Small product-film studios, and the rental houses that supply them, need a camera robot arm that repeats the same move take after take, so that shots can be layered. It has six axes and its own free-standing stand. One person carries it to a set, puts it together and guides the camera by hand to each position. Positions are recorded, and moves started, from beside the camera.

The arm works indoors at 10 to 40 °C, close to shiny products: it must be dark and matt, with no cable hanging outside it. If power fails, it must hold the camera where it is. Rental staff need to reach electronics and connectors without taking the arm apart.

The maker is a small robot builder with its own machine shop and printers; castings and mouldings are bought in. Tooling may cost €60,000 in all. Two fitters build the arms with hand tools and a 10 kN bench press.

| Need | Target or limit |
|---|---|
| Volume | 300 a year |
| Reach | 850 mm |
| Payload | 5 kg |
| Repeatability at the camera | ±0.1 mm |
| Axis speed, free-standing, 1.3 kg camera | 90°/s |
| Camera pan in one move | 360° |
| Stand, over its feet | at most 750 mm square |
| Mass | arm at most 16 kg, stand at most 14 kg |
| Supply, from a separate box | 48 V DC, at most 440 W continuous |
| Arm onto or off its stand | one person, 5 minutes |
| Tool flange | ISO 9409-1-50-4-M6 |
| Camera | 1/4-20 UNC thread, locating hole to ISO 1222 |
| Works cost | at most €9,000 |

**Design reasoning**

**What the brief asks of the joints and the floor**

The payload weighs 5 × 9.81 = 49 N. At 850 mm it loads the shoulder with 42 Nm, and the arm's own weight about doubles that. With the camera kept within 850 mm, my estimates for the worst pose are 85 Nm at the shoulder (A2), 40 Nm at the elbow (A3) and 11 Nm at the first wrist axis (A4). The same overhang tries to tip the stand.

At 850 mm, 0.1 mm is 0.4 arcmin. A planetary gear with 3 arcmin of backlash would let the camera wander by 0.74 mm, so the gears must be free of play.

**Decisions**

1. **Links side by side, with an offset wrist.** The lengths are 400 + 330 + 120 = 850 mm. A forked elbow would need bearings on both sides and would block folding. Here the forearm lies beside the upper arm, so the elbow turns from −156° to +160°. A wrist with three crossing axes often needs belts or bevel gears; offset axes let every joint be a complete unit. The price is a tool axis 135 mm to one side.

2. **Six joint cartridges in three sizes.** Each holds a 100:1 strain-wave gear, crossed-roller bearing, frameless motor, brake, encoders and drive board. Two large ones serve A1 and A2, a medium one A3, and three small ones the wrist. Three sets of drawings and fixtures instead of six serve the cost aim. At 100°/s a motor turns at 1,667 rpm, within its 2,000.

| Joint | Needed, 5 kg | Rated / peak | Brake at the joint |
|---|---|---|---|
| A2 | 85 Nm | 87 / 157 Nm | 120 Nm |
| A3 | 40 Nm | 45 / 82 Nm | 60 Nm |
| A4 | 11 Nm | 14 / 28 Nm | 25 Nm |

   A1 carries no weight torque, but takes the large size for its inertia and tilting load. A5 sees 49 N × 0.141 m = 6.9 Nm from the payload. The brakes close by springs, so a power cut leaves the camera held.

3. **Motors sized by air-gap shear.** I allow about 15 kPa in a closed joint. The large motor, with a 52 mm bore and 20 mm stack, has 2 × 1.2 / (π × 0.052² × 0.020) = 14.1 kPa at its rating. To keep the cartridge short, its magnet ring overhangs the front bearing's boss, and the winding head lies in a trough in the front plate.

4. **Gears built to our drawing.** Stock gear units are wider than barrels of 100, 88 and 70 mm. I buy catalogue gear sets in special housings, whose mounting screws pass outside the toothed ring.

5. **Cables through the joints.** The brief rules out an outside loop. Slip rings would allow endless turning, which nobody asks for. Each output tube has a 12, 10 or 7 mm bore. The harness is clamped at both ends, and its wires lie loose between: 99 mm in a large joint, or 76 diameters of the 1.3 mm wire. They are meant to wind up for a turn either way; how many such turns they last is to be tested.

6. **Cast links, closed to tubes.** Milled from solid, the upper arm would start as a 95 × 494 × 100 mm block of 12.7 kg, nearly the whole arm's mass. Die-casting tools for six bodies do not fit the tooling budget. So base and links are sand-cast in A356, with walls of 3.5 or 4 mm, and machined only where other parts meet them. Upper arm and forearm need long openings, which would leave them as soft channels. A 4 mm cast deck under each long cover closes the section; I estimate twelve times the twist stiffness, to be tested.

7. **Covers opposite the outputs.** Every cartridge enters through its link's mouth, and its board is reached under a cover or the wrist cap. Covers and cap are moulded in ABS, because the longest is 494 mm and visible. Small pieces (button, keys, light ring, lamp pipe, controller box) are printed, which saves their moulds.

8. **Four legs, in steel.** With 5 kg at 850 mm I estimate the centre of mass 264 mm from A1. The largest tripod whose 70 mm feet fit 750 mm square has its tipping edges only 203 mm out. With lighter legs of 6.35 mm the centre would lie 280 mm out. Four feet at ±306 mm would hold that, but at full reach 30.9 kg × 26 mm / 544 mm = 1.5 kg of hand pressure on the camera would tip it. So the feet stand at ±338 mm, and the legs are their own ballast, in 8 mm steel: the stand weighs 13.8 kg and takes 32.8 kg × 74 mm / 512 mm = 4.7 kg. Whether guiding stays below that is to be tested. In aluminium the stand would lose some 8.3 kg, and the centre would move to 32.8 kg × 264 mm / 24.5 kg = 353 mm, beyond the feet. The legs are folded to a shallow V for stiffness. They end 68 mm short of the feet, and the foot plates reach on: legs drawn out by 45 mm would lie 11 mm higher under the forearm's tip, and could cut into its cover and drive board. With the whole weight on one foot, its plate bears 322 N × 68 mm / 591 mm³ = 37 MPa, which is little for S235; the blow when lifted feet fall back is still to be worked out. A 12.7 mm head plate spreads each leg's moment over two screws in the centre plate.

9. **A twist lock under the base.** Four hooks turn under four M6 screws, on a 10 mm pivot; a detent pin sets the angle. Tightened to 6 Nm, each screw pulls about 5 kN. Friction then holds 0.15 × 20 kN × 0.075 m = 225 Nm, against A1's peak of 157. The screws need not come out.

10. **Camera end.** The flange follows the standard. Below it, a clamp takes a 50 mm dovetail plate with 60° flanks. A wing screw closes the jaw, and a sprung pin drops into a closed groove, so a loose screw alone does not drop the camera. Two keys beside the flange record and play.

**Sharing 48 V among six drives**

Drives and brakes have separate rails, so a generating motor cannot hold a brake open. An electronic fuse passes 15 A for 2 s. A slow 5 A fuse at A3 protects the thinner wrist harness.

**How the pieces are made**

- Base, shoulder, upper arm, forearm, two wrist bodies: A356, sand-cast with cores, machined, painted black.
- Motor casings, front plates, output tubes, seam rings, tool collar, flange ring: 6061-T6, turned; the tubes are anodised, and seam rings, collar and flange ring anodised matt black.
- Rotor shafts: C45, turned, milled and ground.
- Lock plate, clamp, jaw, dovetail plate: 6061-T6, milled and anodised.
- Centre plate: S355, laser-cut. Legs, foot and head plates: S235, laser-cut; legs folded, then welded to their plates.
- Boards: FR4.
- Bought: gear sets, motors, brakes, bearings, seals, encoder rings, plugs, levelling feet, detent pin, screws.

**Order of assembly and service**

1. Build each rotor with its front plate. Press dowel and output tube into the gear while its cup is open, with an anvil under the flexspline's boss, which lies on the output ring, so that no press force crosses the rollers. I estimate under 4 kN, within the bench press.
2. Bond the stator into its casing; add rotor, gear, brake, encoder rings and board. Test the cartridge.
3. Fit A2 and A3 into the upper arm, then shoulder, A1 and base.
4. Add forearm, A4, wrist 1, A5, wrist 2, A6 and tool collar in turn, threading the harness through.
5. Fit covers and cap, then the lock plate. Set the arm on its stand and clamp the camera.

Drive boards and their plugs are reached by taking off a cover or the wrist cap, whose screws lie under the taped light ring. The wrist joints come off in turn from the tool end, and A1 before A2, because some output screws lie behind the next cartridge.

**Check against the brief**

| Target | Verdict |
|---|---|
| 850 mm reach | met: 850 mm |
| 5 kg payload | torque not shown at A2: 85 of 87 Nm is too close for an estimate, so the links must be weighed and the sum redone before release. A bent wrist can put the camera 730 + √(120² + 141²) = 915 mm out, which adds 49 N × 0.065 m = 3.2 Nm; so the controller must hold 850 mm on anchors too, not only on the free stand. Stability to be tested |
| ±0.1 mm | to be tested |
| 90°/s, 1.3 kg | drives give 100°/s; free-standing stability to be tested |
| 360° pan | met in range: ±360°; how long the wires last is to be tested |
| 750 mm square | met: 746 mm over the feet |
| 16 and 14 kg | 14 and 13.8 kg; estimates to be weighed |
| 48 V, 440 W | met: at the 10 A that the electronic fuse lets through the arm would take 480 W + 31 W for brakes = 511 W, so the controller caps the drives at 8.5 A: 408 W + 31 W = 439 W |
| 5 minutes on or off | to be tested |
| Dark and matt | dark met; matt still needs a gloss limit for the paint and a grain for the moulds. Pale metal or resin at the wrist would show in a shiny product, so tool collar and flange ring are anodised matt black, and light ring, button and lamp pipe printed in smoked resin; whether the lamps still show is to be tested |
| No cable outside the arm | met: the harness runs inside from the base socket |
| Camera held without power | brakes exceed the estimated loads; to be tested |
| Electronics within reach | met for the drive boards, and for the key board, behind two screws reached through the collar; the base socket's contacts need the lock plate off; the light ring needs new tape after the cap is opened |
| 10 to 40 °C | to be tested, with A2 holding 85 Nm at 40 °C, as my 15 kPa is a guess |
| Carried by one person | two loads, the arm of 14 kg and the stand of 13.8 kg; to be tested |
| Guided by hand | to be tested: there are no torque sensors, so the drives must sense the hand through motor current |
| Recorded and started beside the camera | recording met: a key beside the flange. Starting missed: by itself, the play key there would set off a take with someone in reach. So the control box comes with a hand-held, three-position enabling switch, and the key acts only while it is squeezed: beside the camera at no more than the robot trade's 250 mm/s, and faster only with that same person at the switch's dock, outside the reach. Fast takes then need a start key at the dock, which isn't in the model yet, and the buyer must be asked whether starting there will do. The second channel that must hold these speeds is still open |
| Flange, camera thread and pin | met in size: four M6 on 50 mm, 31.5 mm bore, 6 mm pin hole, 63 mm rim; 1/4-20 screw and 5 mm pin |
| 300 a year, tooling | not costed; sand casting and printing serve them, but five moulds, the casting patterns and the fitters' hours must be worked out |
| €9,000 | not costed; shared cartridges, cast links and printed small pieces serve it |

**Where I accept a weakness**

- The stand nearly fills its limits of size and mass, and still pays in speed. I set limits of 60°/s with 3 kg and 40°/s with 5 kg, on ramps of at least 0.5 s. They are estimated for feet at ±306 mm and a stand of 11.9 kg; only a test may raise them. Beyond that, M14 anchors replace the feet.
- If a fault drops the brakes without a ramp, two feet may rise by about 60 mm, and with 5 kg the stand may tip from 60°/s; these figures too are for the lighter, narrower stand. At ±338 mm and 13.8 kg it still cannot keep all feet down: under an upright arm it resists with 32.8 × 9.81 N × 0.338 m = 109 Nm, and A2's brake alone tips it with 120 Nm; stretched out with 5 kg, it resists with only 32.8 × 9.81 N × 0.074 m = 24 Nm. It must fall back onto its feet from any speed that the second channel lets through, to be worked out for these feet, then tested by dropping the brakes. If it goes over, that speed must come down; if this costs the 90°/s with the 1.3 kg camera, the stand needs more spread or mass than 750 mm and 14 kg leave, and the buyer must be asked.
- The small motor reaches 15.7 kPa at its rating, above my 15; at A4's 11 Nm it is about 12.
- There are no hard stops. The controller keeps the joints within range, and the arm off itself and its stand. If it fails, a joint could crush the guiding hand, so a second channel must watch range and speed. Beside a person it must cut both rails at once; in a faster take it must first have the drives ramp down, since the cut itself lifts feet, and cut at once only if they fail to.

**Before the arm stands free beside people**

The second channel holds up the arm's release. Still to be worked out are how it reads each joint's angle and speed apart from the drive's own controller, how it learns from the enabling switch whether a person is in reach, and how it cuts the rails in either case. The model that follows doesn't have it.

design.py (build123d, millimetres) builds the pieces and their assembly, and ends with product, the parts list, where each made piece names the folder of its shop programs. Part 1 of 4:

FILE: design.py
"""Six-axis camera motion-control arm, 850 mm reach and 5 kg payload, on its four-legged stand."""

import functools
import math
from collections import Counter
from dataclasses import dataclass

from build123d import *


# ---- Chain and pose
SHOULDER_HEIGHT, UPPER_ARM, FOREARM, WRIST_OFFSET, WRIST_LENGTH, FLANGE_DROP = 240, 400, 330, 135, 120, 88
POSE = {"A1": -43, "A2": -40.7, "A3": 107.4, "A4": 23.3, "A5": 0, "A6": 0}  # from the arm standing straight up
RANGE = {"A1": (-360, 360), "A2": (-180, 180), "A3": (-156, 160), "A4": (-360, 360), "A5": (-360, 360), "A6": (-360, 360)}
A1_SEAM, A2_SEAM, A3_SEAM, A4_SEAM, A5_SEAM, A6_SEAM = 99, 67, 50, 64, 63, 44  # mouth of the link that houses the joint
SEAM_GAP, RATIO, SPEED = 0.6, 100, 100

# ---- Fasteners: pitch, clearance hole, head diameter, key
METRIC = {2: (0.4, 2.4, 3.8, 1.5), 2.5: (0.45, 2.9, 4.5, 2), 3: (0.5, 3.4, 5.5, 2.5), 4: (0.7, 4.5, 7, 3), 5: (0.8, 5.5, 8.5, 4), 6: (1, 6.6, 10, 5),
          8: (1.25, 9, 13, 6), 14: (2, 15.5, 21, 12)}
PITCH, CLEAR, HEAD, KEY = ({d: row[k] for d, row in METRIC.items()} for k in range(4))
SLIP, EASY, PRESS, BOND = 0.04, 0.1, 0.09, 0.05  # on the diameter: play of a turned and of a milled pilot, interference of a thin ring, room for adhesive
CLOSE, TIGHT = 0.02, 0.04  # play of a gear's pilot, and mean interference of a front plate's (a transition fit); interference of an output tube's head

# ---- Stand
STAND, FOOT_AT, FOOT_D, FOOT_THREAD, FOOT_STEM = 736, 338, 70, 14, 47
PLATE, PLATE_T, PLATE_TOP, PLATE_R = 190, 6.35, 170, 10
LEG_SCREW_AT, LEG_PIN_AT, LEG_PIN, SPARE_AT, SPARE_D, CLUSTER, CLUSTER_D = 75, (77, 46), 8, (47, 75), 5, 11, 3.5
LEG_HALF, LEG_T, LEG_BEND_R, LEG_TOE, FOOT_PLATE_TOP = 44, 8, 8, 410, 28.5  # the toe is measured along the diagonal; the legs are so thick as ballast
HEAD_T, HEAD_HALF, HEAD_BACK, HEAD_HEEL, HEEL_SCREW_R = 12.7, 34, 26, 20, 40  # the head plate reaches far under the centre plate, to a second screw that takes the leg's moment
LEG_HEEL = PLATE / math.sqrt(2)
LEG_SLOPE = math.degrees(math.atan2(PLATE_TOP - PLATE_T - FOOT_PLATE_TOP, LEG_TOE - LEG_HEEL))
LEG_FOLD = math.degrees(math.atan(math.sin(math.radians(LEG_SLOPE))))  # so that the ends are square corners, seen from above
CORNERS = (45, 135, 225, 315)

# ---- Quick lock and base
LOCK_R, LOCK_T, LOCK_SEAT, LOCK_LEDGE, LOCK_STUD_R, LOCK_TWIST = 66, 13, 16, 6, 75, 22
HOOK, HOOK_SLOT, HOOK_POCKET = ((87, -11, 5), (87, 18, 2), (70, 18, 4)), 6.6, 11.4  # corners of one hook, with their radii
HOOK_ANGLES = (0, 90, 180, 270)
LOCK_PILOT, LOCK_PILOT_H, LOCK_WELL, LOCK_FLOOR, LOCK_PIVOT = 80, 3, 70, 5, 10  # under the base
CATCH_AT, CATCH_D, CATCH_HANDLE_D, CATCH_HANDLE_L, CATCH_NECK = (-79.5, 10.5), 6, 10, 24, 2  # the pin under the handle
CATCH_SLOT = 1.2  # the lock plate's hole is drawn out toward the pivot, so that the pin only clocks the plate and its balls pass
BASE_Z, BASE_H, BASE_R, BASE_SKIRT, BASE_WALL, BASE_FLANGE = PLATE_TOP + LOCK_SEAT, SHOULDER_HEIGHT - A1_SEAM - SEAM_GAP, 67, 21, 4, 10
BASE_FLARE = [(66.5, BASE_SKIRT), (63, 35), (57.3, 50), (53.5, 68), (51, 100), (50, BASE_H)]  # radius, height
BASE_BOLT_R, BASE_BOLT_ANGLES, SCALLOP_D = 58, (39, 141, 219, 321), 14.5
LIP_R, LIP_Z, LIP_D = 61, 24, 13  # a cast notch takes off the scallops' feather edge
SOCKET_D, SOCKET_PITCH, SOCKET_FACE, SOCKET_R, SOCKET_Z, SOCKET_ANGLE = 15, 1, 20, 65, 13, 70  # at the back, between a bolt and a lock screw
SOCKET_BOSS, SOCKET_THREAD = 23, 10  # inside the base
SOCKET_PLANE = Pos(0, 0, SOCKET_Z) * Rot(0, 0, SOCKET_ANGLE) * Pos(SOCKET_R, 0) * Rot(0, 90, 0)

# ---- Joint cartridges. Depths count from the output face into the cartridge.
REACH_OUT, TIP_ROOM = 20, 2.5  # the output face stands so far out of its link
EIGHT, TWELVE = (30, 60, 120, 150, 210, 240, 300, 330), (22.5, 45, 67.5, 112.5, 135, 157.5, 202.5, 225, 247.5, 292.5, 315, 337.5)  # screws into a link
CASE_ANGLES, DOWEL_ANGLE, DOWEL_OUT = (0, 180), 90, 4
POST_ANGLES, BRAKE_SCREW_ANGLES, MOTOR_LEAD_ANGLE, BRIDGE_ANGLE, BRAKE_PLUG_ANGLE, BRAKE_LEAD_ANGLE = (60, 180, 300), (30, 150, 270), 90, 120, 240, 262
BRAKE_SCREW_R, BRAKE_SCREW_L, BRAKE_PLATE, DISC_T, DISC_PLAY, CODE_ROOM, STUD_L = 28, 16, 2, 2, 0.1, 10, 6  # the code rings' room lies between brake and board
# Length, width and height of each socket with its plug. The wrist harness plug is a latching crimp type of 2.5 pitch, five in a row (Nano-Fit).
PLUGS = {"Arm harness plug": (16, 6, 14.5), "Wrist harness plug": (13.5, 4, 15.5), "Arm motor plug": (11, 5, 11.5), "Wrist motor plug": (7, 4, 7), "Brake plug": (4, 4, 7), "Signal plug": (8, 4, 7)}
SIDE_EXIT = {"Arm harness plug": 12, "Arm motor plug": 9.3}  # angled plugs, which keep the leads under the covers: the lead's height over the board
POLES = {"Arm harness plug": ((-5.4, 1.8), (5.4, 1.8), (0, 0.7), (2, 0.7), (-2, 0.7)), "Wrist harness plug": ((-5, 1.2), (5, 1.2), (0, 1.2), (2.5, 1.2), (-2.5, 1.2))}  # place and hole
LATCH = {"Wrist harness plug": (5, 2.3)}  # on the side toward the axis: length, width
PLUG_ANGLES, PLUG_H, AUX_R, BOARD_T = {"in": 27, "out": -27, "aux": -90}, PLUGS["Signal plug"][2], 21, 1.6
MOTOR_PINS = {"Arm motor plug": (21, 10.5, 3.1, 1.6), "Wrist motor plug": (18.4, 12, 2.3, 1)}  # out along the bridge, beside it, pitch and holes; pins over the code rings are trimmed to 0.8
ARM_HARNESS, WRIST_HARNESS, CAP_LEAD, BRAKE_LEAD, BEND = 4, 3, 2.5, 1.2, 3.1  # diameters; the radius of a bend, in diameters
BRAKE_LEAD_SLANT = 15  # where the board's rim is too near for a bend, the lead leaves its brake so many degrees before its notch
CLIP_ANGLE, CLIP_FOOT, CLIP_UNDER, CLIP_W, CLIP_WALL = POST_ANGLES[1], 1.5, 3.2, 5, 1.3  # the harness clip stands under a board's screw, and spans its parts
GROMMET_Z, GROMMET_STEP, TUBE_RECESS = 2, 1, 5  # the grommet's seat and the recess in front of it are so much wider than the tube's bore
GUIDE_L, GUIDE_W, GUIDE_WAY, GUIDE_WALL, GUIDE_LIFT = 22, 4.6, 3.1, 0.8, 0.8  # behind the web of A5, between two screw heads
SEAM_SEAT, SEAM_LIP, SEAM_PLAY, SLEEVE_L, RUBBER_SQUEEZE = 3, 3, 0.6, 6, 0.6  # play and squeeze on the diameter
SPIGOT_L, HEAD_SEAT, TUBE_SEAL_L, SEAL_GRIP, SEAL_LIP, SEAL_GUARD = 2.5, 5, 3, 0.15, 0.4, 0.6  # a seal's interference in its seat and at its lip; the gap to the tube's collar
CIRCLIP_T, CIRCLIP_PLAY, CIRCLIP_W, GROOVE_W, GROOVE_DEEP, GROOVE_LAND, BOSS_LAND = 0.8, 0.02, 1.2, 0.9, 0.3, 3, 2.2
WINDING_GAP = 1  # between the winding head and the floor of its trough in the front plate
# Both code rings have a master and a nonius track (32 and 31 pole pairs), so each is absolute by itself: the drive knows its rotor's angle before the brake opens.
# The output's ring has poles 1.28 wide, and the motor's, round it, poles 2 wide; the field of either has died away at the other's read head.
POLE_PAIRS, OUT_TRACKS, MOTOR_TRACKS, OUT_RING_D, MOTOR_RING_D = 32, (1.28, 3.6), (2, 4), 29, (30, 44)  # pole width, and distance of the two tracks
READ_HEAD, OUT_AIR, MOTOR_AIR, OUT_LIP, MOTOR_LIP, RING_GAP, HUB_H, SET_SCREW = 0.9, 0.4, 0.6, 0.8, 0.4, 0.5, 3.2, (2, 4)  # the located rotor has 0.2 of end play at most


@dataclass(frozen=True)
class Size:
    """The sizes of one family of joints."""
    name: str
    radius: float  # of the link's barrel
    gear: tuple  # catalogue size, circular spline's diameter, flexspline's diameter, length and bore, tooth width
    housing: tuple  # of the gear: flange diameter and thickness, bore of the next link's cup
    roller: tuple  # crossed-roller bearing: outside diameter, inner ring's diameter, width, thickness of that ring's floor
    mount: tuple  # screws into the link: thread, circle, angles, length, length of the two that close the cartridge, dowel, dowel's length
    output: tuple  # screws into the output: thread, circle, count, length, dowel, web of the next link
    stack: tuple  # thickness of the front plate, of the casing's flange, of the link's seat ring, of the casing's rear wall
    motor: tuple  # casing diameter, stator diameter, stator bore, stack length, winding head, magnet bore, overhang of the magnet ring over the front bearing's boss
    bearing: tuple  # number, bore, outside, width, seal's diameter, seal's width, preload in N
    tube: tuple  # outside, bore, collar, head, its seal's diameter, the cable in it
    brake: tuple  # diameter, length, holding torque, watts
    board: tuple  # family, diameter, hole, post thread, post radius, post across flats, plug radius, radius of the brake's plug
    sockets: tuple  # on the board: for the harness from the base, for that toward the tool, for the motor
    window: tuple  # in the casing's rear wall, for the motor's plug: radius, length, width
    torque: tuple  # motor rated; joint rated, through 70 to 75% of efficiency and within the gear's mean limit; joint peak
    grams: tuple  # the gear unit's housing, circular spline, outer and inner ring, flexspline and wave generator; motor; brake

    def __post_init__(self):
        named = dict(zip("gear_size spline_d cup_d cup_l cup_bore teeth flange_d gear_flange socket_d roller_d inner_d roller_w output_t screw circle mount_angles screw_l short_l dowel dowel_l "
                         "out_screw out_circle out_count out_l out_dowel web plate_t flange_t ring_t rear_t casing_d stator_d stator_bore stack_l winding magnet_bore overhang "
                         "number journal bearing_d bearing_w seal_d seal_w preload tube_d tube_bore collar_d head_d tube_seal_d cable_d brake_d brake_l brake_nm brake_watts "
                         "family board_d board_hole post post_r post_af plug_r brake_plug_r in_plug out_plug motor_plug window_r window_l window_w".split(),
                         self.gear + self.housing + self.roller + self.mount + self.output + self.stack + self.motor + self.bearing + self.tube + self.brake + self.board + self.sockets + self.window))
        s = vars(self)
        s.update(named)
        s.update(wave_end=self.output_t + self.cup_l, mouth_d=self.flange_d + 0.4, boss_d=self.bearing_d + 4, end_d=self.journal - 1, flats=self.journal - 2, shaft_bore=self.tube_d + 1)
        s.update(gear_l=self.wave_end + 1 + SPIGOT_L, seam_d=max(self.socket_d + 1, self.mouth_d - SEAM_PLAY + EASY))
        s.update(seat=self.gear_l + self.plate_t + self.flange_t, front=self.gear_l - 1 + self.seal_w)
        s.update(race_d=self.journal + 0.32 * (self.bearing_d - self.journal), abutment=self.journal + 2.6)
        s.update(magnet=self.front + self.bearing_w + 3 - self.overhang, magnet_l=self.stack_l + (0 if self.overhang else 1))
        s.update(stack_end=self.magnet + (self.magnet_l + self.stack_l) / 2, winding_room=self.stator_d - 3)
        s.update(back=self.stack_end + 1.5, trough=self.stack_end - self.stack_l - self.winding - WINDING_GAP)
        s.update(floor=self.stack_end + self.winding + 1.5, tail=self.back + self.bearing_w + 1)
        s.update(rear=self.floor + self.rear_t, wide_brake=self.brake_d / 2 > self.post_r)  # a wide brake carries the board's posts on its back
        s.update(board_z=self.rear + self.brake_l + CODE_ROOM, post_z=self.rear + (self.brake_l if self.wide_brake else BRAKE_PLATE))
        s.update(board_name=f"{self.family} drive board", board_top=self.board_z + BOARD_T, post_l=self.board_z - self.post_z, lead_d=self.post + 0.5 * (self.post > 2))
        s.update(cam=self.wave_end - self.teeth, sleeve_d=self.tube_d + 2, brake_lead_r=self.board_d / 2 - 1.5, grommet_d=self.tube_bore + GROMMET_STEP, recess_d=self.tube_bore + TUBE_RECESS)
        s.update(shaft_start=self.cam - GROOVE_W - GROOVE_LAND, tube_end=self.board_z - READ_HEAD - OUT_AIR - OUT_LIP)
        s.update(shaft_end=self.tube_end - HUB_H - RING_GAP - MOTOR_LIP, out_angles=[(k + 0.5) * 360 / self.out_count for k in range(self.out_count)])
        s.update(brake_holes=(BRAKE_SCREW_R, *BRAKE_SCREW_ANGLES) if self.wide_brake else (self.post_r, *POST_ANGLES))
        s.update(clip_h=PLUG_H if self.out_plug in SIDE_EXIT else PLUGS[self.out_plug][2])


# With 5 kg in the worst pose A2 needs 85 Nm, A3 40 and A4 11; their brakes hold 120, 60 and 25. The large one's springs press with 93 N on a lining from 38 to 48,
# and its coil, between radii of 17.5 and 24, pulls with 170 N over a gap of 0.15; the medium one's press with 54 N and pull with 120.
LARGE = Size("Large", 50, gear=(25, 85, 63, 34, 20, 10), housing=(95.5, 15, 93.4), roller=(83, 74, 14, 7.5), mount=(3, 90, TWELVE, 30, 25, 3, 20), output=(6, 46, 8, 12, 4, 6), stack=(3, 5, 10, 5),
             motor=(79, 75, 52, 20, 6, 42, 5.5), bearing=(6805, 25, 37, 7, 33, 4, 135), tube=(15, 12, 19, 28, 21, ARM_HARNESS), brake=(62, 12, 1.2, 6), board=("Arm", 62, 15, 2.5, 26.5, 5, 25, 26.5),
             sockets=("Arm harness plug", "Arm harness plug", "Arm motor plug"), window=(26.5, 14, 6), torque=(1.2, 87, 157), grams=((120, 198, 104, 254, 79, 155), 540, 200))
MEDIUM = Size("Medium", 44, gear=(20, 70, 51, 29, 16, 8), housing=(80.5, 13, 80.4), roller=(68, 60, 12, 7), mount=(3, 75, EIGHT, 30, 25, 3, 20), output=(5, 36, 8, 12, 3, 6), stack=(4, 6, 10, 5),
              motor=(65, 60, 44, 18, 5, 37, 4.5), bearing=(6804, 20, 32, 7, 28, 4, 90), tube=(12, 10, 15, 22, 16, WRIST_HARNESS), brake=(47, 14, 0.6, 4), board=("Elbow", *LARGE.board[1:]),
              sockets=("Arm harness plug", "Wrist harness plug", "Arm motor plug"), window=(25.2, 14, 6), torque=(0.6, 45, 82), grams=((82, 112, 63, 149, 51, 85), 300, 140))
SMALL = Size("Small", 35, gear=(14, 50, 36, 23.5, 11, 6), housing=(64, 5, 64.4), roller=(54, 46, 10, 6), mount=(2.5, 59, EIGHT, 16, 12, 2.5, 16), output=(4, 24, 6, 10, 2, 5), stack=(3, 4, 6, 4),
             motor=(53.6, 50, 30, 9, 4, 21, 0), bearing=(6803, 17, 26, 5, 23, 3, 50), tube=(9, 7, 10.5, 15, 13, WRIST_HARNESS), brake=(44, 9, 0.25, 5), board=("Wrist", 53, 12, 2, 24.1, 3, 23.2, 22),
             sockets=("Wrist harness plug", "Wrist harness plug", "Wrist motor plug"), window=(20.8, 10, 5), torque=(0.2, 14, 28), grams=((49, 44, 40, 81, 26, 30), 150, 90))
SIZES = (LARGE, MEDIUM, SMALL)

# ---- Links. Each lies in its XY plane, the parting of its casting. Its skin is made of half tubes, each along a spine, with a crest to one side.
# A row is an end or a corner: spine point, crest point, half width, spine radius, crest radius, fullness (0.71 is round).
ROUND = math.sqrt(0.5)
SHOULDER_FACE, FOREARM_FACE = A2_SEAM - SEAM_GAP, A3_SEAM - SEAM_GAP
WRIST_1_FACE, WRIST_2_FACE = A4_SEAM + SEAM_GAP - WRIST_OFFSET, A5_SEAM + SEAM_GAP - WRIST_LENGTH
CAP_RIM, CAP_TOP, CAP_R, CAP_DRAFT, CAP_EDGE, APRON_END = 50, 60, 34.6, 0.6, 4, -18
COVER_WALL, COVER_GAP, STEP_R, STEP_DRAFT, POST_DEPTH, DECK_DROP, FLUTE_R, FLUTE_RUN_OUT = 2.5, 0.3, 8, 3, 9, 2, 25, 50


@dataclass(frozen=True, eq=False)
class Link:
    """A cast link: its skin, the rim on which its cover lies, and the joints at its ends."""
    tubes: tuple
    wall: float
    rim: Plane  # z is the way the cover comes off, x runs along the link
    step: float | None  # where along the rim the opening ends, if it does
    screw: float
    screws: tuple  # of the cover, in the rim's plane, with the direction to the nearest wall
    seats: tuple  # joints that it houses: size, plane of the output face
    cup: tuple | None  # the joint on whose output it is screwed
    gate: tuple = ()  # of the cover's mould, in the rim's plane
    deck: tuple = ()  # from where to where along the rim a cast wall under the cover closes the link to a tube
    flutes: tuple = ()  # in the cover, each with two stations of x, y and depth in the rim's plane
    datum: int | None = None  # of a long cover, the one screw that has a spigot; the others stand in slots


def both_sides(*spots):
    return tuple((x, side * y, side * way) for x, y, way in spots for side in (1, -1))


def fluted(steps, *stations):
    """Flutes side by side, from stations of x, pitch and depth."""
    return tuple(tuple((x, k * pitch, depth) for x, pitch, depth in stations) for k in steps)


def leaning(origin, degrees):
    """A rim that faces +X, turned about Z."""
    return Plane(origin, x_dir=Vector(0, 1, 0).rotate(Axis.Z, degrees), z_dir=Vector(1, 0, 0).rotate(Axis.Z, degrees))


RIM_TILT, APRON_TILT = 2, 2
SHOULDER = Link(
    tubes=((((0, -A1_SEAM), (50, -A1_SEAM), 50), ((0, 0), (50, -50), 50, 10, 10, ROUND), ((SHOULDER_FACE, 0), (SHOULDER_FACE, -50), 50)),
           (((0, -A1_SEAM), (-50, -A1_SEAM), 50), ((0, 0), (-51, 50), 50, 10, 45, ROUND), ((SHOULDER_FACE, 0), (SHOULDER_FACE, 50), 50))),
    wall=4, rim=Plane((-8, 0, 0), x_dir=(0, 1, 0), z_dir=(-1, 0, 0)), step=-51, screw=3, screws=both_sides((28, 30, 47)),
    seats=((LARGE, Plane((0, -A1_SEAM - REACH_OUT, 0), x_dir=(-1, 0, 0), z_dir=(0, 1, 0))),),
    cup=(LARGE, Plane((A2_SEAM - REACH_OUT, 0, 0), x_dir=(0, 1, 0), z_dir=(1, 0, 0))), gate=(-24, 49))
UPPER = Link(
    tubes=((((A2_SEAM, 0), (A2_SEAM, 50), 50), ((127, 0), (93, 50), 50, 15, 12, ROUND), ((123, UPPER_ARM), (81, UPPER_ARM - 44), 44, 15, 20, ROUND),
            ((A3_SEAM, UPPER_ARM), (A3_SEAM, UPPER_ARM - 44), 44)),
           (((A2_SEAM, 0), (A2_SEAM, -50), 50), ((127, 0), (180, -50), 50, 15, 39, 0.77), ((123, UPPER_ARM), (164, UPPER_ARM + 44), 44, 15, 31, 0.77),
            ((A3_SEAM, UPPER_ARM), (A3_SEAM, UPPER_ARM + 44), 44))),
    wall=4, rim=leaning((143, 0, 0), RIM_TILT), step=None, screw=3, screws=(*both_sides(*((k * UPPER_ARM / 3, 37, 90) for k in range(4))), (-39, 0, 180)),
    seats=((LARGE, Plane((A2_SEAM - REACH_OUT, 0, 0), x_dir=(0, 1, 0), z_dir=(1, 0, 0))),
           (MEDIUM, Plane((A3_SEAM - REACH_OUT, UPPER_ARM, 0), x_dir=(0, -1, 0), z_dir=(1, 0, 0)))),
    cup=None, gate=(8, 47), deck=(42, UPPER_ARM - 42), datum=3, flutes=fluted(range(-3, 4), (20, 9.7, 0.55), (380, 9.2, 0.55)))
FORE = Link(
    tubes=((((FOREARM_FACE, 0), (FOREARM_FACE, 44), 44), ((-10, 0), (26, 45), 47, 10, 14, ROUND), ((-12, FOREARM), (27, FOREARM - 35), 35, 10, 20, ROUND),
            ((A4_SEAM, FOREARM), (A4_SEAM, FOREARM - 35), 35)),
           (((FOREARM_FACE, 0), (FOREARM_FACE, -44), 44), ((-10, 0), (-38, -59), 47, 10, 23, 0.85), ((-12, FOREARM), (-36, FOREARM + 35), 35, 10, 37, 0.8),
            ((A4_SEAM, FOREARM), (A4_SEAM, FOREARM + 35), 35))),
    wall=4, rim=Plane((-18, 0, 0), x_dir=(0, 1, 0), z_dir=(-1, 0, 0)), step=None, screw=3, screws=both_sides(*((10 + 100 * k, 37 - 3.6 * k, 90) for k in range(4))),
    seats=((SMALL, Plane((A4_SEAM + REACH_OUT, FOREARM, 0), x_dir=(0, -1, 0), z_dir=(-1, 0, 0))),),
    cup=(MEDIUM, Plane((A3_SEAM - REACH_OUT, 0, 0), x_dir=(0, 1, 0), z_dir=(1, 0, 0))), gate=(-7, 44.2), deck=(36, FOREARM - 42), datum=3)
WRIST_1 = Link(
    tubes=((((WRIST_1_FACE, 0), (WRIST_1_FACE, 35), 35), ((0, 0), (-35, 35), 35, 10, 15, ROUND), ((0, A5_SEAM), (-35, A5_SEAM), 35)),
           (((WRIST_1_FACE, 0), (WRIST_1_FACE, -35), 35), ((0, 0), (35.5, -35), 35, 10, 32, ROUND), ((0, A5_SEAM), (35, A5_SEAM), 35))),
    wall=3.5, rim=leaning((6, 0, 0), 0), step=36, screw=2.5, screws=both_sides((-21, 15, 145)),  # screws at the far corner
    seats=((SMALL, Plane((0, A5_SEAM + REACH_OUT, 0), x_dir=(-1, 0, 0), z_dir=(0, -1, 0))),),
    cup=(SMALL, Plane((A4_SEAM + REACH_OUT - WRIST_OFFSET, 0, 0), x_dir=(0, 1, 0), z_dir=(-1, 0, 0))), gate=(17, 34.1),
    flutes=fluted(range(-2, 3), (0, 9.5, 0.55), (18, 9.5, 0.1)))
WRIST_2 = Link(
    tubes=((((0, -A6_SEAM), (35, -A6_SEAM), 35), ((0, 0), (35, 0), 35, 28, 28, ROUND), ((0, CAP_RIM), (35, CAP_RIM), 35)),
           (((0, -A6_SEAM), (-35, -A6_SEAM), 35), ((0, 0), (-35, -35), 35, 28, 8.5, ROUND), ((WRIST_2_FACE, 0), (WRIST_2_FACE, -35), 35)),
           (((0, CAP_RIM), (-35, CAP_RIM), 35), ((0, 0), (-35, 35), 35, 28, 13, ROUND), ((WRIST_2_FACE, 0), (WRIST_2_FACE, 35), 35))),
    wall=3.5, rim=leaning((10, 0, 0), APRON_TILT), step=APRON_END, screw=2, screws=(),
    seats=((SMALL, Plane((0, -A6_SEAM - REACH_OUT, 0), x_dir=(1, 0, 0), z_dir=(0, 1, 0))),),
    cup=(SMALL, Plane((A5_SEAM + REACH_OUT - WRIST_LENGTH, 0, 0), x_dir=(0, 1, 0), z_dir=(-1, 0, 0))))
BASE_CUP = Plane((0, 0, SHOULDER_HEIGHT - A1_SEAM - REACH_OUT))
COVER_FLOOR, COVER_SPIGOT, COVER_SCREW_L = 2.5, 1.5, 10
COVER_STRAIN = 0.003  # of ABS against the casting, either way: 0.1% of scatter in its shrinkage, and 30 K

# ---- Wrist cap, with z up A6 from the A5 axis
CAP_PLANE = Plane((0, 0, 0), x_dir=(1, 0, 0), z_dir=(0, 1, 0))  # in wrist 2
LIGHT_OUT, LIGHT_IN, LIGHT_CORNER, LIGHT_DEEP, LIGHT_PEG, LIGHT_PEG_R, BUTTON_D, CAP_ROOF = 55, 44, 20, 1.5, 3.3, 27.5, 13, 3
LIGHT_PLAY, LIGHT_WINDOW = 0.2, 4  # the groove alone locates the ring, with this play on each side; its light pipes hang free in their windows
CAP_FLUTES, CAP_FLUTE_START, CAP_FLUTE_DEEP = (-25.5, -8.5, 8.5, 25.5), -10, 0.6  # they run out over the cap's edge, so that it leaves its mould
CAP_SCREWS, CAP_BOARD_D, CAP_FLOOR = ((0, 24.75), (0, -24.75)), 61, 54  # under the light ring
SWITCH, PLUNGER_D, PLUNGER_H, KEY_TRAVEL, KEY_PLAY = (4, 4, 1.5), 2, 1, 0.25, 0.5  # the play keeps a key from holding its switch down
PIP_D, PIP_H = 1.5, 0.4  # under each key, so that a push at its edge reaches the plunger too

# ---- Tool end, with z up from the flange face. The flange is ISO 9409-1-50-4-M6.
FLANGE_RIM, FLANGE_BORE, FLANGE_CIRCLE, FLANGE_DOWEL, FLANGE_STEP, COLLAR_H = 63, 31.5, 50, 6, 3, 37
COLLAR_CUP = Plane((0, 0, FLANGE_DROP - A6_SEAM - REACH_OUT))
BOX_FRONT, BOX_W, BOX_Z, BOX_H, BOX_WALL, BOX_EDGE = 57, 38, 7, 27, 2, 1.5
KEY_Y, KEY_Z, KEY_D, LAMP_Z, LAMP_D = 10, 27.5, 7, 22, 2.5
BOX_SCREW_Y, BOX_SCREW_Z, BOX_SCREW_X, KEY_BOARD_X, KEY_SCREW_Y, KEY_SCREW_Z = 9, 12, 20, 48, 12.5, 20
CLAMP_X, CLAMP_W, CLAMP_H, CLAMP_FLOOR, CLAMP_R = (-40, 45), 62, 12.5, 7.5, 5
DOVETAIL_X, DOVETAIL_W, DOVETAIL_H, DOVETAIL_ANGLE, DOVETAIL_CUT_BACK = (-53, 55), 50, 7.5, 60, 0.5  # video tripod plate, 50 mm
JAW_L, JAW_IN, JAW_OUT, JAW_TOP, JAW_NOTCH, JAW_SCREW_Z, JAW_HOLE = 18, 20, 33, -0.3, 16.5, -3.8, 4.5
JAW_PINS, JAW_PIN, JAW_PIN_DEPTH, JAW_LIFT, RAIL_PLAY = ((5.2, 0), (-5.2, 0)), 3, 8, 0.2, 0.4  # guide pins; room over the plate and beside it
MOUTH_L, MOUTH_W, JAW_MOUTH_L, JAW_MOUTH_W = 5, 1.5, 2.5, 1  # lead-ins of the rails and the jaw
SAFETY_AT, SAFETY_D, SAFETY_THREAD, SAFETY_DROP, SAFETY_STROKE, LUG_X, LUG_Y = (-38.5, -18.5), 4, 6, 3, 4, -45, -10  # the safety pin, on a lug behind the collar
SAFETY_GROOVE, SAFETY_W, SAFETY_DEEP, SAFETY_RAMP = (-42.5, -8.5), 5, 3.5, 30  # its groove in the plate is closed at both ends, and a ramp lifts the pin on the way in
CAMERA_SCREW_X, CAMERA_SLOT, CAMERA_SLOTS, COUNTERSINK = -18, 16, ((13, 4), (7, DOVETAIL_H)), 13.8  # slots as width and depth
CAMERA_PIN, CAMERA_PIN_X = 5, CAMERA_SCREW_X + 14  # locating pin to ISO 1222; a camera without its hole is set back along the slot
CAMERA_Z, LENS_DROP = -CLAMP_FLOOR - DOVETAIL_H, 38

UP, DOWN = (Align.CENTER, Align.CENTER, Align.MIN), (Align.CENTER, Align.CENTER, Align.MAX)


# ================================================================ Helpers
def polar(radius, *angles):
    return [(radius * math.cos(math.radians(a)), radius * math.sin(math.radians(a))) for a in angles]


def draft(height, degrees=1):
    return height * math.tan(math.radians(degrees))


def at_height(z, spots):
    return [(x, y, z) for x, y in spots]


def outline(rows):
    """The corners (radius, z) of a turned section from rows of diameter, z and, where the edge is broken, its chamfer."""
    points, corners = [Vector(row[0] / 2, row[1]) for row in rows], []
    for k, row in enumerate(rows):
        near = (points[k - 1], points[(k + 1) % len(rows)])
        corners += [points[k] + (p - points[k]).normalized() * row[2] for p in near] if len(row) > 2 else [points[k]]
    return [(p.X, p.Y) for p in corners]


def turned(rows):
    """The sketch of a section that is revolved about Z."""
    with BuildSketch(Plane.XZ) as sketch:
        with BuildLine():
            Polyline(*outline(rows), close=True)
        make_face()
    return sketch.sketch


def holes(spots, z, d, depth, down=False, point=False):
    """Holes along Z from the height z; a blind one ends in the drill's point."""
    with Locations(*[Pos(x, y, z) * Rot(180 * down, 0, 0) for x, y in spots]):
        add(drilled(d, depth, point), mode=Mode.SUBTRACT)


@functools.cache
def drilled(d, depth, point):
    with BuildPart() as hole:
        revolve(turned([(0, 0), (d, 0), (d, depth), (0, depth + 0.18 * d * point)]), Axis.Z)
    return hole.part


def double_d(size, play):
    """The section of the rotor shaft's ends, with their two flats."""
    with BuildSketch() as sketch:
        Circle((size.end_d + play) / 2)
        Rectangle(size.journal * 2, size.flats + SLIP, mode=Mode.INTERSECT)
    return sketch.sketch


def lead_notch(angle, radius, width):
    """Open to the edge of a disc, so that a lead is laid in with its plug on."""
    with BuildSketch() as sketch:
        with Locations(Rot(0, 0, angle) * Pos(radius + 10, 0)):
            SlotCenterToCenter(20, width)
    return sketch.sketch


def flute(start, end):
    """The round bar that leaves a flute, through two points of its axis."""
    way = (end - start).normalized()
    with BuildPart() as bar:
        with Locations(Plane(start - way * FLUTE_RUN_OUT, x_dir=way.cross(Vector(0.1, 0.1, 1)).cross(way), z_dir=way)):
            Cylinder(FLUTE_R, (end - start).length + 2 * FLUTE_RUN_OUT, align=UP)
    return bar.part


# ================================================================ Skins
def control_rows(rows, wall, longer):
    """A half tube's rows as spine, crest, half width, spine radius, crest radius and fullness, drawn in by wall, its ends drawn out by longer."""
    spine, crest = ([Vector(*row[k]) for row in rows] for k in (0, 1))
    side = math.copysign(1, (crest[1] - crest[0]).cross(spine[0] - crest[0]).Z)
    inward = [Vector(0, 0, side).cross(b - a).normalized() for a, b in zip(crest, crest[1:])]
    out = []
    for k, row in enumerate(rows):
        if k in (0, len(rows) - 1):
            across = (spine[k] - crest[k]).normalized()
            beyond = Vector(0, 0, side * (1 if k == 0 else -1)).cross(across) * longer
            out.append((spine[k] + beyond, crest[k] + across * wall + beyond, row[2] - wall, 0, 0, ROUND))
        else:
            a, b = inward[k - 1], inward[k]
            bend = side * a.cross(b).Z
            out.append((spine[k], crest[k] + (a + b) * (wall / (1 + a.dot(b))), row[2] - wall, row[3], row[4] - wall * round(bend), row[5]))
    return out


def half_tube(rows):
    """Its faces: straight runs and rounded corners, each a quarter above and a quarter below the XY plane."""
    def toward(k, j):
        (spine, crest, width, spine_r, crest_r, full), other = rows[k], rows[j]
        share = spine_r / (other[0] - spine).length
        return (spine + (other[0] - spine) * share, crest + (other[1] - crest).normalized() * crest_r, width + (other[2] - width) * share, 0, 0, full)

    runs, last = [], rows[0]
    for k in range(1, len(rows) - 1):
        runs += [((last, toward(k, k - 1)), (1, 1)), ((toward(k, k - 1), rows[k], toward(k, k + 1)), (1, ROUND, 1))]
        last = toward(k, k + 1)
    runs.append(((last, rows[-1]), (1, 1)))
    return [Face.make_bezier_surface([[row[0] + Vector(0, 0, side * row[2]), row[1] + Vector(0, 0, side * row[2]), row[1]] for row in run],
                                     [[weight, weight * row[5], weight] for row, weight in zip(run, weights)])
            for run, weights in runs for side in (1, -1)]


@functools.cache
def skin(link, wall=0.0, longer=0.0):
    """A link's outer body or, with a wall, the room inside it."""
    shell = Shell([face for rows in link.tubes for face in half_tube(control_rows(rows, wall, longer))])
    uses = Counter(edge for face in shell.faces() for edge in face.edges())
    flats = [Face(wire) for wire in Wire.combine([edge for edge, count in uses.items() if count == 1], 1e-4)]
    return Solid(Shell([*shell.faces(), *flats]))


def opening_profile(link, inset=0.0):
    """The side view of what the cover takes: along the rim to the step, round the step's corner, and up its drafted wall."""
    far, high = 600, 120
    with BuildSketch(Plane.XZ) as side:
        if link.step is None:
            with Locations((0, inset)):
                Rectangle(2 * far, high, align=(Align.CENTER, Align.MIN))
        else:
            way = math.copysign(1, link.step)
            foot = link.step - way * inset
            Polygon((foot, inset), (foot + way * high * math.tan(math.radians(STEP_DRAFT)), high), (-way * far, high), (-way * far, inset), align=None)
            fillet(side.vertices().sort_by_distance((foot, inset, 0))[0], STEP_R - inset)
    return side.sketch


@functools.cache
def opening(link, inset=0.0):
    """All that lies on the cover's side of the rim, in the rim's coordinates."""
    with BuildPart() as zone:
        extrude(opening_profile(link, inset), 100, both=True)
    return zone.part


# ================================================================ Cast links
def seat_rows(size, stock=0.0):
    """The bore that takes a cartridge: mouth, seat and pilot."""
    mouth, pilot, through = size.mouth_d - 2 * stock, size.casing_d + EASY - 2 * stock, size.seat + size.ring_t + 1
    if stock:
        return [(0, 0), (mouth, 0), (mouth, size.seat - stock), (pilot, size.seat - stock), (pilot, through), (0, through)]
    return [(0, 0), (mouth + 1, 0), (mouth + 1, REACH_OUT), (mouth, REACH_OUT + 0.5), (mouth, size.seat), (pilot, size.seat, 0.5), (pilot, through), (0, through)]


def cup_rows(size):
    """The cup that goes over a gear's output, the pilot in its web and the seat of the seam ring in its rim."""
    mouth, seat, pilot, face = size.socket_d, size.seam_d, size.head_d + SLIP, REACH_OUT - SEAM_GAP
    return [(0, -size.web - 1), (pilot, -size.web - 1), (pilot, 0, 0.5), (mouth, 0), (mouth, face - SEAM_SEAT), (seat, face - SEAM_SEAT), (seat, face - 0.5), (seat + 1, face),
            (seat + 1, face + 5), (0, face + 5)]


def output_holes(size, z=0):
    holes(polar(size.out_circle / 2, *size.out_angles), z, CLEAR[size.out_screw], size.web + 0.5, down=True)
    holes(polar(size.out_circle / 2, 0), z, size.out_dowel + 0.02, size.web + 0.5, down=True)


@functools.cache
def seat_cut(size):
    with BuildPart() as cut:
        revolve(turned(seat_rows(size)), Axis.Z)
        for angles, d in ((size.mount_angles, size.screw), ((DOWEL_ANGLE,), size.dowel + 0.02)):
            with Locations(*at_height(size.seat - 1, polar(size.circle / 2, *angles))):
                Cylinder(d / 2, size.ring_t + 1.5, align=UP)
        with Locations(*at_height(size.seat - 1, polar(size.circle / 2, *CASE_ANGLES))):  # room for the tips of the two closing screws
            add(drilled(CLEAR[size.screw], 1 + TIP_ROOM, True))
    return cut.part


@functools.cache
def cup_cut(size):
    with BuildPart() as cut:
        revolve(turned(cup_rows(size)), Axis.Z)
        for angles, d in ((size.out_angles, CLEAR[size.out_screw]), ((0,), size.out_dowel + 0.02)):
            with Locations(*at_height(1, polar(size.out_circle / 2, *angles))):
                Cylinder(d / 2, size.web + 1.5, align=DOWN)
    return cut.part


def spigots(link):
    """The screws at which the cover is located in its casting."""
    return [screw[:2] for screw in (link.screws if link.datum is None else [link.screws[link.datum]])]


def post_sketch(spots, radius):
    """Screw posts, each tied to the nearest wall."""
    with BuildSketch() as sketch:
        for x, y, way in spots:
            with Locations(Pos(x, y) * Rot(0, 0, way) * Pos(12, 0)):
                SlotCenterToCenter(24, 2 * radius)
    return sketch.sketch


@functools.cache
def hollow(link, thicker=0.0):
    """The room in a casting, less its seat rings, web, deck and screw posts."""
    with BuildPart() as room:
        add(skin(link, link.wall + thicker, 4))
        for size, plane in link.seats:
            with Locations(plane.location):
                Cylinder(size.radius + 1, size.seat + size.ring_t, align=UP, mode=Mode.SUBTRACT)
        if link.cup:
            size, plane = link.cup
            with Locations(plane.offset(-size.web).location):
                Cylinder(size.radius + 3, REACH_OUT + 2 * size.web, align=UP, mode=Mode.SUBTRACT)
        if link.screws:
            extrude(link.rim.offset(3) * post_sketch(link.screws, link.screw + 1.5), -POST_DEPTH - 3, mode=Mode.SUBTRACT)
        if link.deck:
            with Locations(link.rim.location * Pos(link.deck[0], 0, -DECK_DROP)):
                Box(link.deck[1] - link.deck[0], 120, link.wall, align=(Align.MIN, Align.CENTER, Align.MAX), mode=Mode.SUBTRACT)
        if link is WRIST_2:
            extrude(CAP_PLANE.offset(CAP_RIM + 3) * post_sketch([(x, y, math.copysign(90, y)) for x, y in CAP_SCREWS], 4), -POST_DEPTH, mode=Mode.SUBTRACT)
    return room.part

def cast_link(link):
    with BuildPart() as casting:
        add(skin(link))
        add(hollow(link), mode=Mode.SUBTRACT)
        add(link.rim * opening(link), mode=Mode.SUBTRACT)
        for size, plane in link.seats:
            add(plane * seat_cut(size), mode=Mode.SUBTRACT)
        if link.cup:
            add(link.cup[1] * cup_cut(link.cup[0]), mode=Mode.SUBTRACT)
        for x, y, _ in link.screws:
            with Locations(link.rim.location * Pos(x, y)):
                if (x, y) in spigots(link):
                    CounterBoreHole(link.screw / 2, link.screw - 0.2, COVER_SPIGOT + 0.3, POST_DEPTH + 0.5)
                else:
                    Hole(link.screw / 2, POST_DEPTH + 0.5)
        if link is WRIST_2:
            with Locations(*[CAP_PLANE.location * Pos(x, y, CAP_RIM) for x, y in CAP_SCREWS]):
                Hole(link.screw / 2, POST_DEPTH)
    return casting.part


def make_shoulder():
    return cast_link(SHOULDER)


def make_upper_arm():
    return cast_link(UPPER)


def make_forearm():
    return cast_link(FORE)


def make_wrist_1():
    return cast_link(WRIST_1)


def make_wrist_2():
    return cast_link(WRIST_2)


def flare(wall=0.0, longer=0.0):
    """The base's outer body or, with a wall, the room under its web."""
    with BuildPart() as body:
        with BuildSketch(Plane.XZ):
            with BuildLine():
                curve = Spline(*[(r - wall, z) for r, z in BASE_FLARE])
                Polyline(curve @ 1, *[((curve @ 1).X - 0.03 * longer, BASE_H + longer)] * bool(longer), (0, BASE_H + longer), (0, -longer), (BASE_R - wall + 0.03 * longer, -longer), curve @ 0)
            make_face()
        revolve(axis=Axis.Z)
    return body.part


@functools.cache
def base_hollow():
    """Between the foot's flange and the web, round the scallops."""
    with BuildPart() as room:
        add(flare(BASE_WALL))
        with Locations((0, 0, BASE_CUP.origin.Z - LARGE.web)):
            Box(200, 200, 50, align=UP, mode=Mode.SUBTRACT)
        Box(200, 200, 8, mode=Mode.SUBTRACT)
        with Locations(*polar(BASE_BOLT_R, *BASE_BOLT_ANGLES)):
            Cylinder(SCALLOP_D / 2 + BASE_WALL, BASE_H, align=UP, mode=Mode.SUBTRACT)
        with Locations(SOCKET_PLANE):
            Cylinder(SOCKET_BOSS / 2, SOCKET_THREAD, align=DOWN, mode=Mode.SUBTRACT)
    return room.part


def lip_notches():
    with BuildPart() as notches:
        with Locations(*at_height(LIP_Z, polar(LIP_R, *BASE_BOLT_ANGLES))):
            Cone(LIP_D / 2, LIP_D / 2 + draft(60, 1.5), 60, align=UP)
    return notches.part


def make_base():
    with BuildPart() as base:
        add(flare())
        add(base_hollow(), mode=Mode.SUBTRACT)
        add(BASE_CUP * cup_cut(LARGE), mode=Mode.SUBTRACT)
        revolve(turned([(0, 0), (LOCK_PILOT + 1, 0), (LOCK_PILOT, 0.5), (LOCK_PILOT, 5), (0, 5)]), Axis.Z, mode=Mode.SUBTRACT)
        holes(polar(BASE_BOLT_R, *BASE_BOLT_ANGLES), 0, CLEAR[8], BASE_FLANGE)
        holes(polar(BASE_BOLT_R, *BASE_BOLT_ANGLES), BASE_FLANGE, SCALLOP_D, BASE_H)
        add(lip_notches(), mode=Mode.SUBTRACT)
        with Locations(SOCKET_PLANE):  # spot face and thread of the socket
            Cylinder(SOCKET_FACE / 2, 5, align=UP, mode=Mode.SUBTRACT)
            Cylinder(SOCKET_D / 2, SOCKET_THREAD + 1, align=DOWN, mode=Mode.SUBTRACT)
    return base.part


# ================================================================ Covers, with the rim at z = 0 and the pull along +Z
def over_skin(link, x, y, height):
    """The point that stands so high on the cover's skin, over a point of the rim's plane."""
    point, normal = max(link.rim.to_local_coords(skin(link)).find_intersection_points(Axis((x, y, 0), (0, 0, 1))), key=lambda hit: hit[0].Z)
    return point + normal * math.copysign(height, normal.Z)


@functools.cache
def cover_body(link):
    """The link's fluted skin, with a narrow flat at the rim for the gate."""
    with BuildPart() as body:
        add(link.rim.to_local_coords(skin(link)))
        split(bisect_by=Plane(link.gate, z_dir=Vector(0, -1, 0).rotate(Axis.X, 1)))
        for stations in link.flutes:
            add(flute(*[over_skin(link, x, y, FLUTE_R - depth) for x, y, depth in stations]), mode=Mode.SUBTRACT)
    return body.part


def screw_post(link, x, y, d, z, high, lean):
    """A drafted boss, recess or hole at a cover's screw, from z up. Away from a long cover's spigot it is drawn out toward it, so that the cover can grow and shrink."""
    away = Vector(x, y) - Vector(*((x, y) if link.datum is None else spigots(link)[0]))
    stretch = round(2 * COVER_STRAIN * away.length, 1)
    with BuildPart() as post:
        with BuildSketch(Plane.XY.offset(z)):
            with Locations((x, y)):
                if stretch:
                    SlotCenterToCenter(stretch, d, rotation=math.degrees(math.atan2(away.Y, away.X)))
                else:
                    Circle(d / 2)
        extrude(amount=high, taper=-lean)
    return post.part


@functools.cache
def cover_room(link):
    """The room under a cover, less its screw bosses and their ribs."""
    boss, high = HEAD[link.screw] + 3.8, 45
    with BuildPart() as room:
        add(link.rim.to_local_coords(skin(link, COVER_WALL)))
        split(bisect_by=Plane.XY.offset(COVER_GAP / 2))
        for x, y, way in link.screws:
            add(screw_post(link, x, y, boss, 0, high, 1), mode=Mode.SUBTRACT)
            with BuildSketch(Plane(Pos(x, y, COVER_GAP + 0.5) * Rot(0, 0, way) * Rot(0, 0, 90) * Rot(90, 0, 0))):
                Polygon((-0.9, 0), (0.9, 0), (0.9 + draft(high), high), (-0.9 - draft(high), high), align=None)
            extrude(amount=20, mode=Mode.SUBTRACT)
    return room.part


@functools.cache
def cover_pins(link):
    """The screws' recesses and holes."""
    recess, high = HEAD[link.screw] + 0.7, 50
    with BuildPart() as pins:
        for x, y, _ in link.screws:
            add(screw_post(link, x, y, recess, COVER_FLOOR, high, 1))
            under = COVER_SPIGOT * ((x, y) in spigots(link))
            add(screw_post(link, x, y, CLEAR[link.screw], -under, COVER_FLOOR + under, 1))
    return pins.part


@functools.cache
def cover_void(link):
    """What lies below the rim, less the bosses' feet and spigots."""
    foot, spigot = HEAD[link.screw] + 2.5, 2 * link.screw - 0.6
    with BuildPart() as void:
        Box(1100, 180, 200)
        add(opening(link, COVER_GAP), mode=Mode.SUBTRACT)
        for x, y, _ in link.screws:
            add(screw_post(link, x, y, foot, 0, 1, 0), mode=Mode.SUBTRACT)
        with Locations(*spigots(link)):
            Cylinder(spigot / 2, COVER_SPIGOT, align=DOWN, mode=Mode.SUBTRACT)
    return void.part


def moulded_cover(link):
    with BuildPart() as cover:
        add(cover_body(link))
        add(cover_room(link), mode=Mode.SUBTRACT)
        add(cover_void(link), mode=Mode.SUBTRACT)
        add(cover_pins(link), mode=Mode.SUBTRACT)
    return cover.part


def make_shoulder_cover():
    return moulded_cover(SHOULDER)


def make_upper_arm_cover():
    return moulded_cover(UPPER)


def make_forearm_cover():
    return moulded_cover(FORE)


def make_wrist_cover():
    return moulded_cover(WRIST_1)


@functools.cache
def cap_body(wall=0.0):
    """The wrist cap's drafted body or, with a wall, the room in it."""
    top, low = CAP_TOP - CAP_ROOF * bool(wall), APRON_END - 5
    with BuildPart() as body:
        with Locations((0, 0, low)):
            Cone(CAP_R - wall + draft(CAP_TOP - low, CAP_DRAFT), CAP_R - wall + draft(CAP_TOP - top, CAP_DRAFT), top - low, align=UP)
        fillet(body.edges().sort_by(Axis.Z)[-1], CAP_EDGE - wall)
        for angle in () if wall else CAP_FLUTES:
            add(flute(*[Vector(*polar(CAP_R + draft(CAP_TOP - z, CAP_DRAFT) + FLUTE_R - depth, angle)[0], z) for z, depth in ((CAP_FLUTE_START, 0), (CAP_TOP, CAP_FLUTE_DEEP))]), mode=Mode.SUBTRACT)
    return body.part


def light_band(play=0.0):
    with BuildSketch() as band:
        RectangleRounded(LIGHT_OUT - 2 * play, LIGHT_OUT - 2 * play, LIGHT_CORNER - play)
        RectangleRounded(LIGHT_IN + 2 * play, LIGHT_IN + 2 * play, LIGHT_CORNER - (LIGHT_OUT - LIGHT_IN) / 2 + play, mode=Mode.SUBTRACT)
    return band.sketch


@functools.cache
def cap_room():
    """Under the cap, less the two bosses that clamp its board."""
    with BuildPart() as room:
        add(cap_body(COVER_WALL))
        with Locations(*at_height(CAP_RIM + BOARD_T, CAP_SCREWS)):
            Cone(3.5, 3.65, 8, align=UP, mode=Mode.SUBTRACT)
    return room.part


@functools.cache
def cap_pins():
    """The light ring's groove and windows, the button's hole and the screws' recesses."""
    with BuildPart() as pins:
        extrude(light_band().moved(Pos(0, 0, CAP_TOP - LIGHT_DEEP)), LIGHT_DEEP + 1)
        with Locations(*at_height(CAP_TOP - CAP_ROOF, polar(LIGHT_PEG_R, *CORNERS))):
            Cylinder(LIGHT_WINDOW / 2, CAP_ROOF, align=UP)
        with Locations((0, 0, CAP_TOP - CAP_ROOF)):
            Cone(BUTTON_D / 2 + 0.2, BUTTON_D / 2 + 0.3, CAP_ROOF + 1, align=UP)
        with Locations(*at_height(CAP_FLOOR, CAP_SCREWS)):
            Cone(2.1, 2.2, CAP_TOP - CAP_FLOOR, align=UP)
            Cylinder(CLEAR[2] / 2, CAP_FLOOR - CAP_RIM - BOARD_T, align=DOWN)
    return pins.part


@functools.cache
def cap_void():
    """Where the housing stands: below the cap's rim and behind its apron."""
    with BuildPart() as void:
        with Locations((0, 0, CAP_RIM + COVER_GAP)):
            Box(160, 160, 120, align=DOWN)
        add(CAP_PLANE.to_local_coords(WRIST_2.rim * opening(WRIST_2, COVER_GAP)), mode=Mode.SUBTRACT)
    return void.part


def make_wrist_cap():
    with BuildPart() as cap:
        add(cap_body())
        for room in (cap_room(), cap_void(), cap_pins()):
            add(room, mode=Mode.SUBTRACT)
    return cap.part


def make_light_ring():
    with BuildPart() as ring:
        extrude(light_band(LIGHT_PLAY), LIGHT_DEEP + 0.3)
        with Locations(*polar(LIGHT_PEG_R, *CORNERS)):  # light pipes, through the cap's roof
            Cylinder(LIGHT_PEG / 2, 4, align=DOWN)
    return ring.part


def push_key(d, flange, under, proud):
    """A captive key: z = 0 is the inside of the wall that holds it."""
    with BuildPart() as key:
        revolve(turned([(0, -under), (PIP_D, -under), (PIP_D, PIP_H - under), (flange, PIP_H - under), (flange, -KEY_PLAY), (d, -KEY_PLAY), (d, proud), (0, proud)]), Axis.Z)
        fillet(key.edges().sort_by(Axis.Z)[-1], 0.8)
    return key.part


def make_cap_button():
    return push_key(BUTTON_D, BUTTON_D + 3, CAP_TOP - CAP_ROOF - CAP_RIM - BOARD_T - SWITCH[2], CAP_ROOF + 2.5)


def make_key():
    return push_key(KEY_D, KEY_D + 1.6, BOX_FRONT - BOX_WALL - KEY_BOARD_X - BOARD_T - SWITCH[2], BOX_WALL + 1.5)


def make_lamp_pipe():
    with BuildPart() as pipe:
        revolve(turned([(0, -4), (LAMP_D + 1.5, -4), (LAMP_D + 1.5, 0), (LAMP_D - 0.2, 0), (LAMP_D - 0.2, BOX_WALL + 0.3, 0.3), (0, BOX_WALL + 0.3)]), Axis.Z)
    return pipe.part


# ================================================================ Cartridge pieces
# Turned sections are an outside and an inside, each as rows of diameter, z and chamfer with z rising.
def lathe_part(outside, inside):
    return turned(outside + inside[::-1])


def front_plate_rows(s):
    face, back, end = s.gear_l - SPIGOT_L, s.gear_l + s.plate_t, s.front + s.bearing_w + BOSS_LAND
    return ([(s.spline_d - CLOSE, face, 0.4), (s.spline_d - CLOSE, s.gear_l), (s.flange_d, s.gear_l, 0.3), (s.flange_d, back, 0.3), (s.stator_d + BOND + CLOSE, back),
             (s.stator_d + BOND + CLOSE, back + 2, 0.3), (s.boss_d, back + 2), (s.boss_d, end, 0.3)],
            [(s.seal_d, face, 0.4), (s.seal_d, s.front), (s.bearing_d - 0.01, s.front), (s.bearing_d - 0.01, end, 0.4)])  # seat M7


def bore_groove(s):
    """Behind the front bearing, for the ring that holds it against its shoulder: diameter and start."""
    return s.bearing_d + 2 * GROOVE_DEEP, s.front + s.bearing_w + CIRCLIP_T + CIRCLIP_PLAY - GROOVE_W


def make_front_plate(s):
    d, start = bore_groove(s)
    with BuildPart() as plate:
        revolve(lathe_part(*front_plate_rows(s)), Axis.Z)
        add(ring(d, s.journal, start, start + GROOVE_W), mode=Mode.SUBTRACT)
        if s.overhang:  # the trough for the winding head
            add(ring(s.winding_room, s.boss_d, s.trough, start), mode=Mode.SUBTRACT)
        holes(polar(s.circle / 2, *s.mount_angles, *CASE_ANGLES), s.gear_l, CLEAR[s.screw], s.plate_t)
        holes(polar(s.circle / 2, DOWEL_ANGLE), s.gear_l, s.dowel + 0.02, s.plate_t)
    return plate.part


def casing_rows(s):
    face, bore = s.gear_l + s.plate_t, s.stator_d + BOND
    return ([(s.flange_d, face, 0.3), (s.flange_d, s.seat, 0.3), (s.casing_d, s.seat), (s.casing_d, s.rear, 0.5)],
            [(bore, face, 0.3), (bore, s.stack_end), (s.winding_room, s.stack_end), (s.winding_room, s.floor), (s.boss_d, s.floor), (s.boss_d, s.back),
             (s.bearing_d + 0.03, s.back, 0.4), (s.bearing_d + 0.03, s.tail), (s.bearing_d - 4, s.tail), (s.bearing_d - 4, s.rear, 0.3)])


def make_motor_casing(s):
    face = s.gear_l + s.plate_t
    with BuildPart() as casing:
        revolve(lathe_part(*casing_rows(s)), Axis.Z)
        holes(polar(s.circle / 2, *s.mount_angles), face, CLEAR[s.screw], s.flange_t)
        holes(polar(s.circle / 2, *CASE_ANGLES), face, s.screw, s.flange_t)
        holes(polar(s.circle / 2, DOWEL_ANGLE), face, s.dowel - 0.02, s.flange_t)
        holes(polar(*s.brake_holes), s.rear, s.post, s.rear_t + 2.5 * PITCH[s.post], down=True)
        holes(polar(*s.brake_holes), s.rear, s.post - PITCH[s.post], s.rear_t + 4 * PITCH[s.post], down=True, point=True)
        with BuildSketch(Plane.XY.offset(s.floor)):
            with Locations(*polar(s.window_r, MOTOR_LEAD_ANGLE)):
                SlotOverall(s.window_l, s.window_w, rotation=MOTOR_LEAD_ANGLE + 90)
        extrude(amount=s.rear_t, mode=Mode.SUBTRACT)
    return casing.part


def magnet_seat_rows(s):
    """The magnet ring is bonded on against a collar. A ring that overhangs the front bearing's boss comes from the gear end, so its collar is at the rear."""
    seat, collar, start, end = s.magnet_bore - BOND, s.magnet_bore + 2, s.magnet + s.overhang, s.back - 0.5
    if s.overhang:
        return [(s.abutment, start), (seat, start, 0.3), (seat, s.stack_end), (collar, s.stack_end), (collar, end), (s.abutment, end)]
    return [(s.abutment, start - 1.5), (collar, start - 1.5), (collar, start), (seat, start), (seat, end, 0.3), (s.abutment, end)]


def shaft_rows(s):
    start, journal, shoulder = s.shaft_start, s.journal + 0.01, s.front + s.bearing_w  # journals and the wave generator's seat k5
    return ([(s.end_d + 0.01, start, 0.3), (s.end_d + 0.01, s.wave_end), (journal, s.wave_end, 0.3), (journal, shoulder), (s.abutment, shoulder), *magnet_seat_rows(s),
             (s.abutment, s.back), (journal, s.back), (journal, s.tail, 0.3), (s.end_d, s.tail), (s.end_d, s.shaft_end, 0.3)],
            [(s.tube_seal_d, start, 0.3), (s.tube_seal_d, start + TUBE_SEAL_L), (s.shaft_bore, start + TUBE_SEAL_L), (s.shaft_bore, s.shaft_end - SLEEVE_L), (s.sleeve_d, s.shaft_end - SLEEVE_L),
             (s.sleeve_d, s.shaft_end, 0.2)])


def shaft_flats(s):
    """From where to where the flats run: for the wave generator, and for brake disc and code ring. These run on 2 or more past the disc's hub, so that it floats onto its plate."""
    return (s.shaft_start, s.wave_end), (s.tail + 1, s.shaft_end)


def shaft_grooves(s):
    """For the rings in front of the wave generator and of the front bearing: diameter and start."""
    return (s.end_d - 2 * GROOVE_DEEP, s.cam - GROOVE_W), (s.journal - 2 * GROOVE_DEEP, s.front - CIRCLIP_T - CIRCLIP_PLAY)


def make_rotor_shaft(s):
    with BuildPart() as shaft:
        revolve(lathe_part(*shaft_rows(s)), Axis.Z)
        for d, start in shaft_grooves(s):
            add(ring(s.abutment, d, start, start + GROOVE_W), mode=Mode.SUBTRACT)
        for start, end in shaft_flats(s):
            with Locations(*[(0, side * (s.flats / 2 + 1), start) for side in (1, -1)]):
                Box(s.journal, 2, end - start, align=UP, mode=Mode.SUBTRACT)
    return shaft.part


def tube_rows(s):
    """Its head is the pilot of the next link; it is pressed into the gear's output, and can be pushed out from behind. Its collar keeps the tube seal in the rotor shaft."""
    collar, seat = s.shaft_start - SEAL_GUARD, GROMMET_Z + SLEEVE_L
    return ([(s.head_d - SLIP, -s.web, 0.4), (s.head_d - SLIP, 0), (s.head_d + TIGHT, 0.5), (s.head_d + TIGHT, HEAD_SEAT, 0.4), (s.collar_d, HEAD_SEAT), (s.collar_d, collar),
             (s.tube_d, collar), (s.tube_d, s.tube_end, 0.4)],
            [(s.recess_d, -s.web, 0.4), (s.recess_d, GROMMET_Z), (s.grommet_d, GROMMET_Z, 0.4), (s.grommet_d, seat), (s.tube_bore, seat), (s.tube_bore, s.tube_end, 0.3)])


def make_output_tube(s):
    with BuildPart() as tube:
        revolve(lathe_part(*tube_rows(s)), Axis.Z)
    return tube.part


def seam_ring_rows(s):
    """Bonded into a cup's rim; its lip reaches under the seam, as a labyrinth."""
    seat, lip, rim, end = s.seam_d - EASY, s.mouth_d - SEAM_PLAY, REACH_OUT - SEAM_GAP, REACH_OUT + SEAM_LIP
    step = [(seat, rim - 0.2), (lip, rim - 0.2)] if seat - lip > EASY else []
    return [(seat, rim - SEAM_SEAT, 0.3), *step, (lip, end, 0.4)], [(s.mouth_d - 4, rim - SEAM_SEAT), (s.mouth_d - 4, end)]


def make_seam_ring(s):
    with BuildPart() as ring:
        revolve(lathe_part(*seam_ring_rows(s)), Axis.Z)
    return ring.part
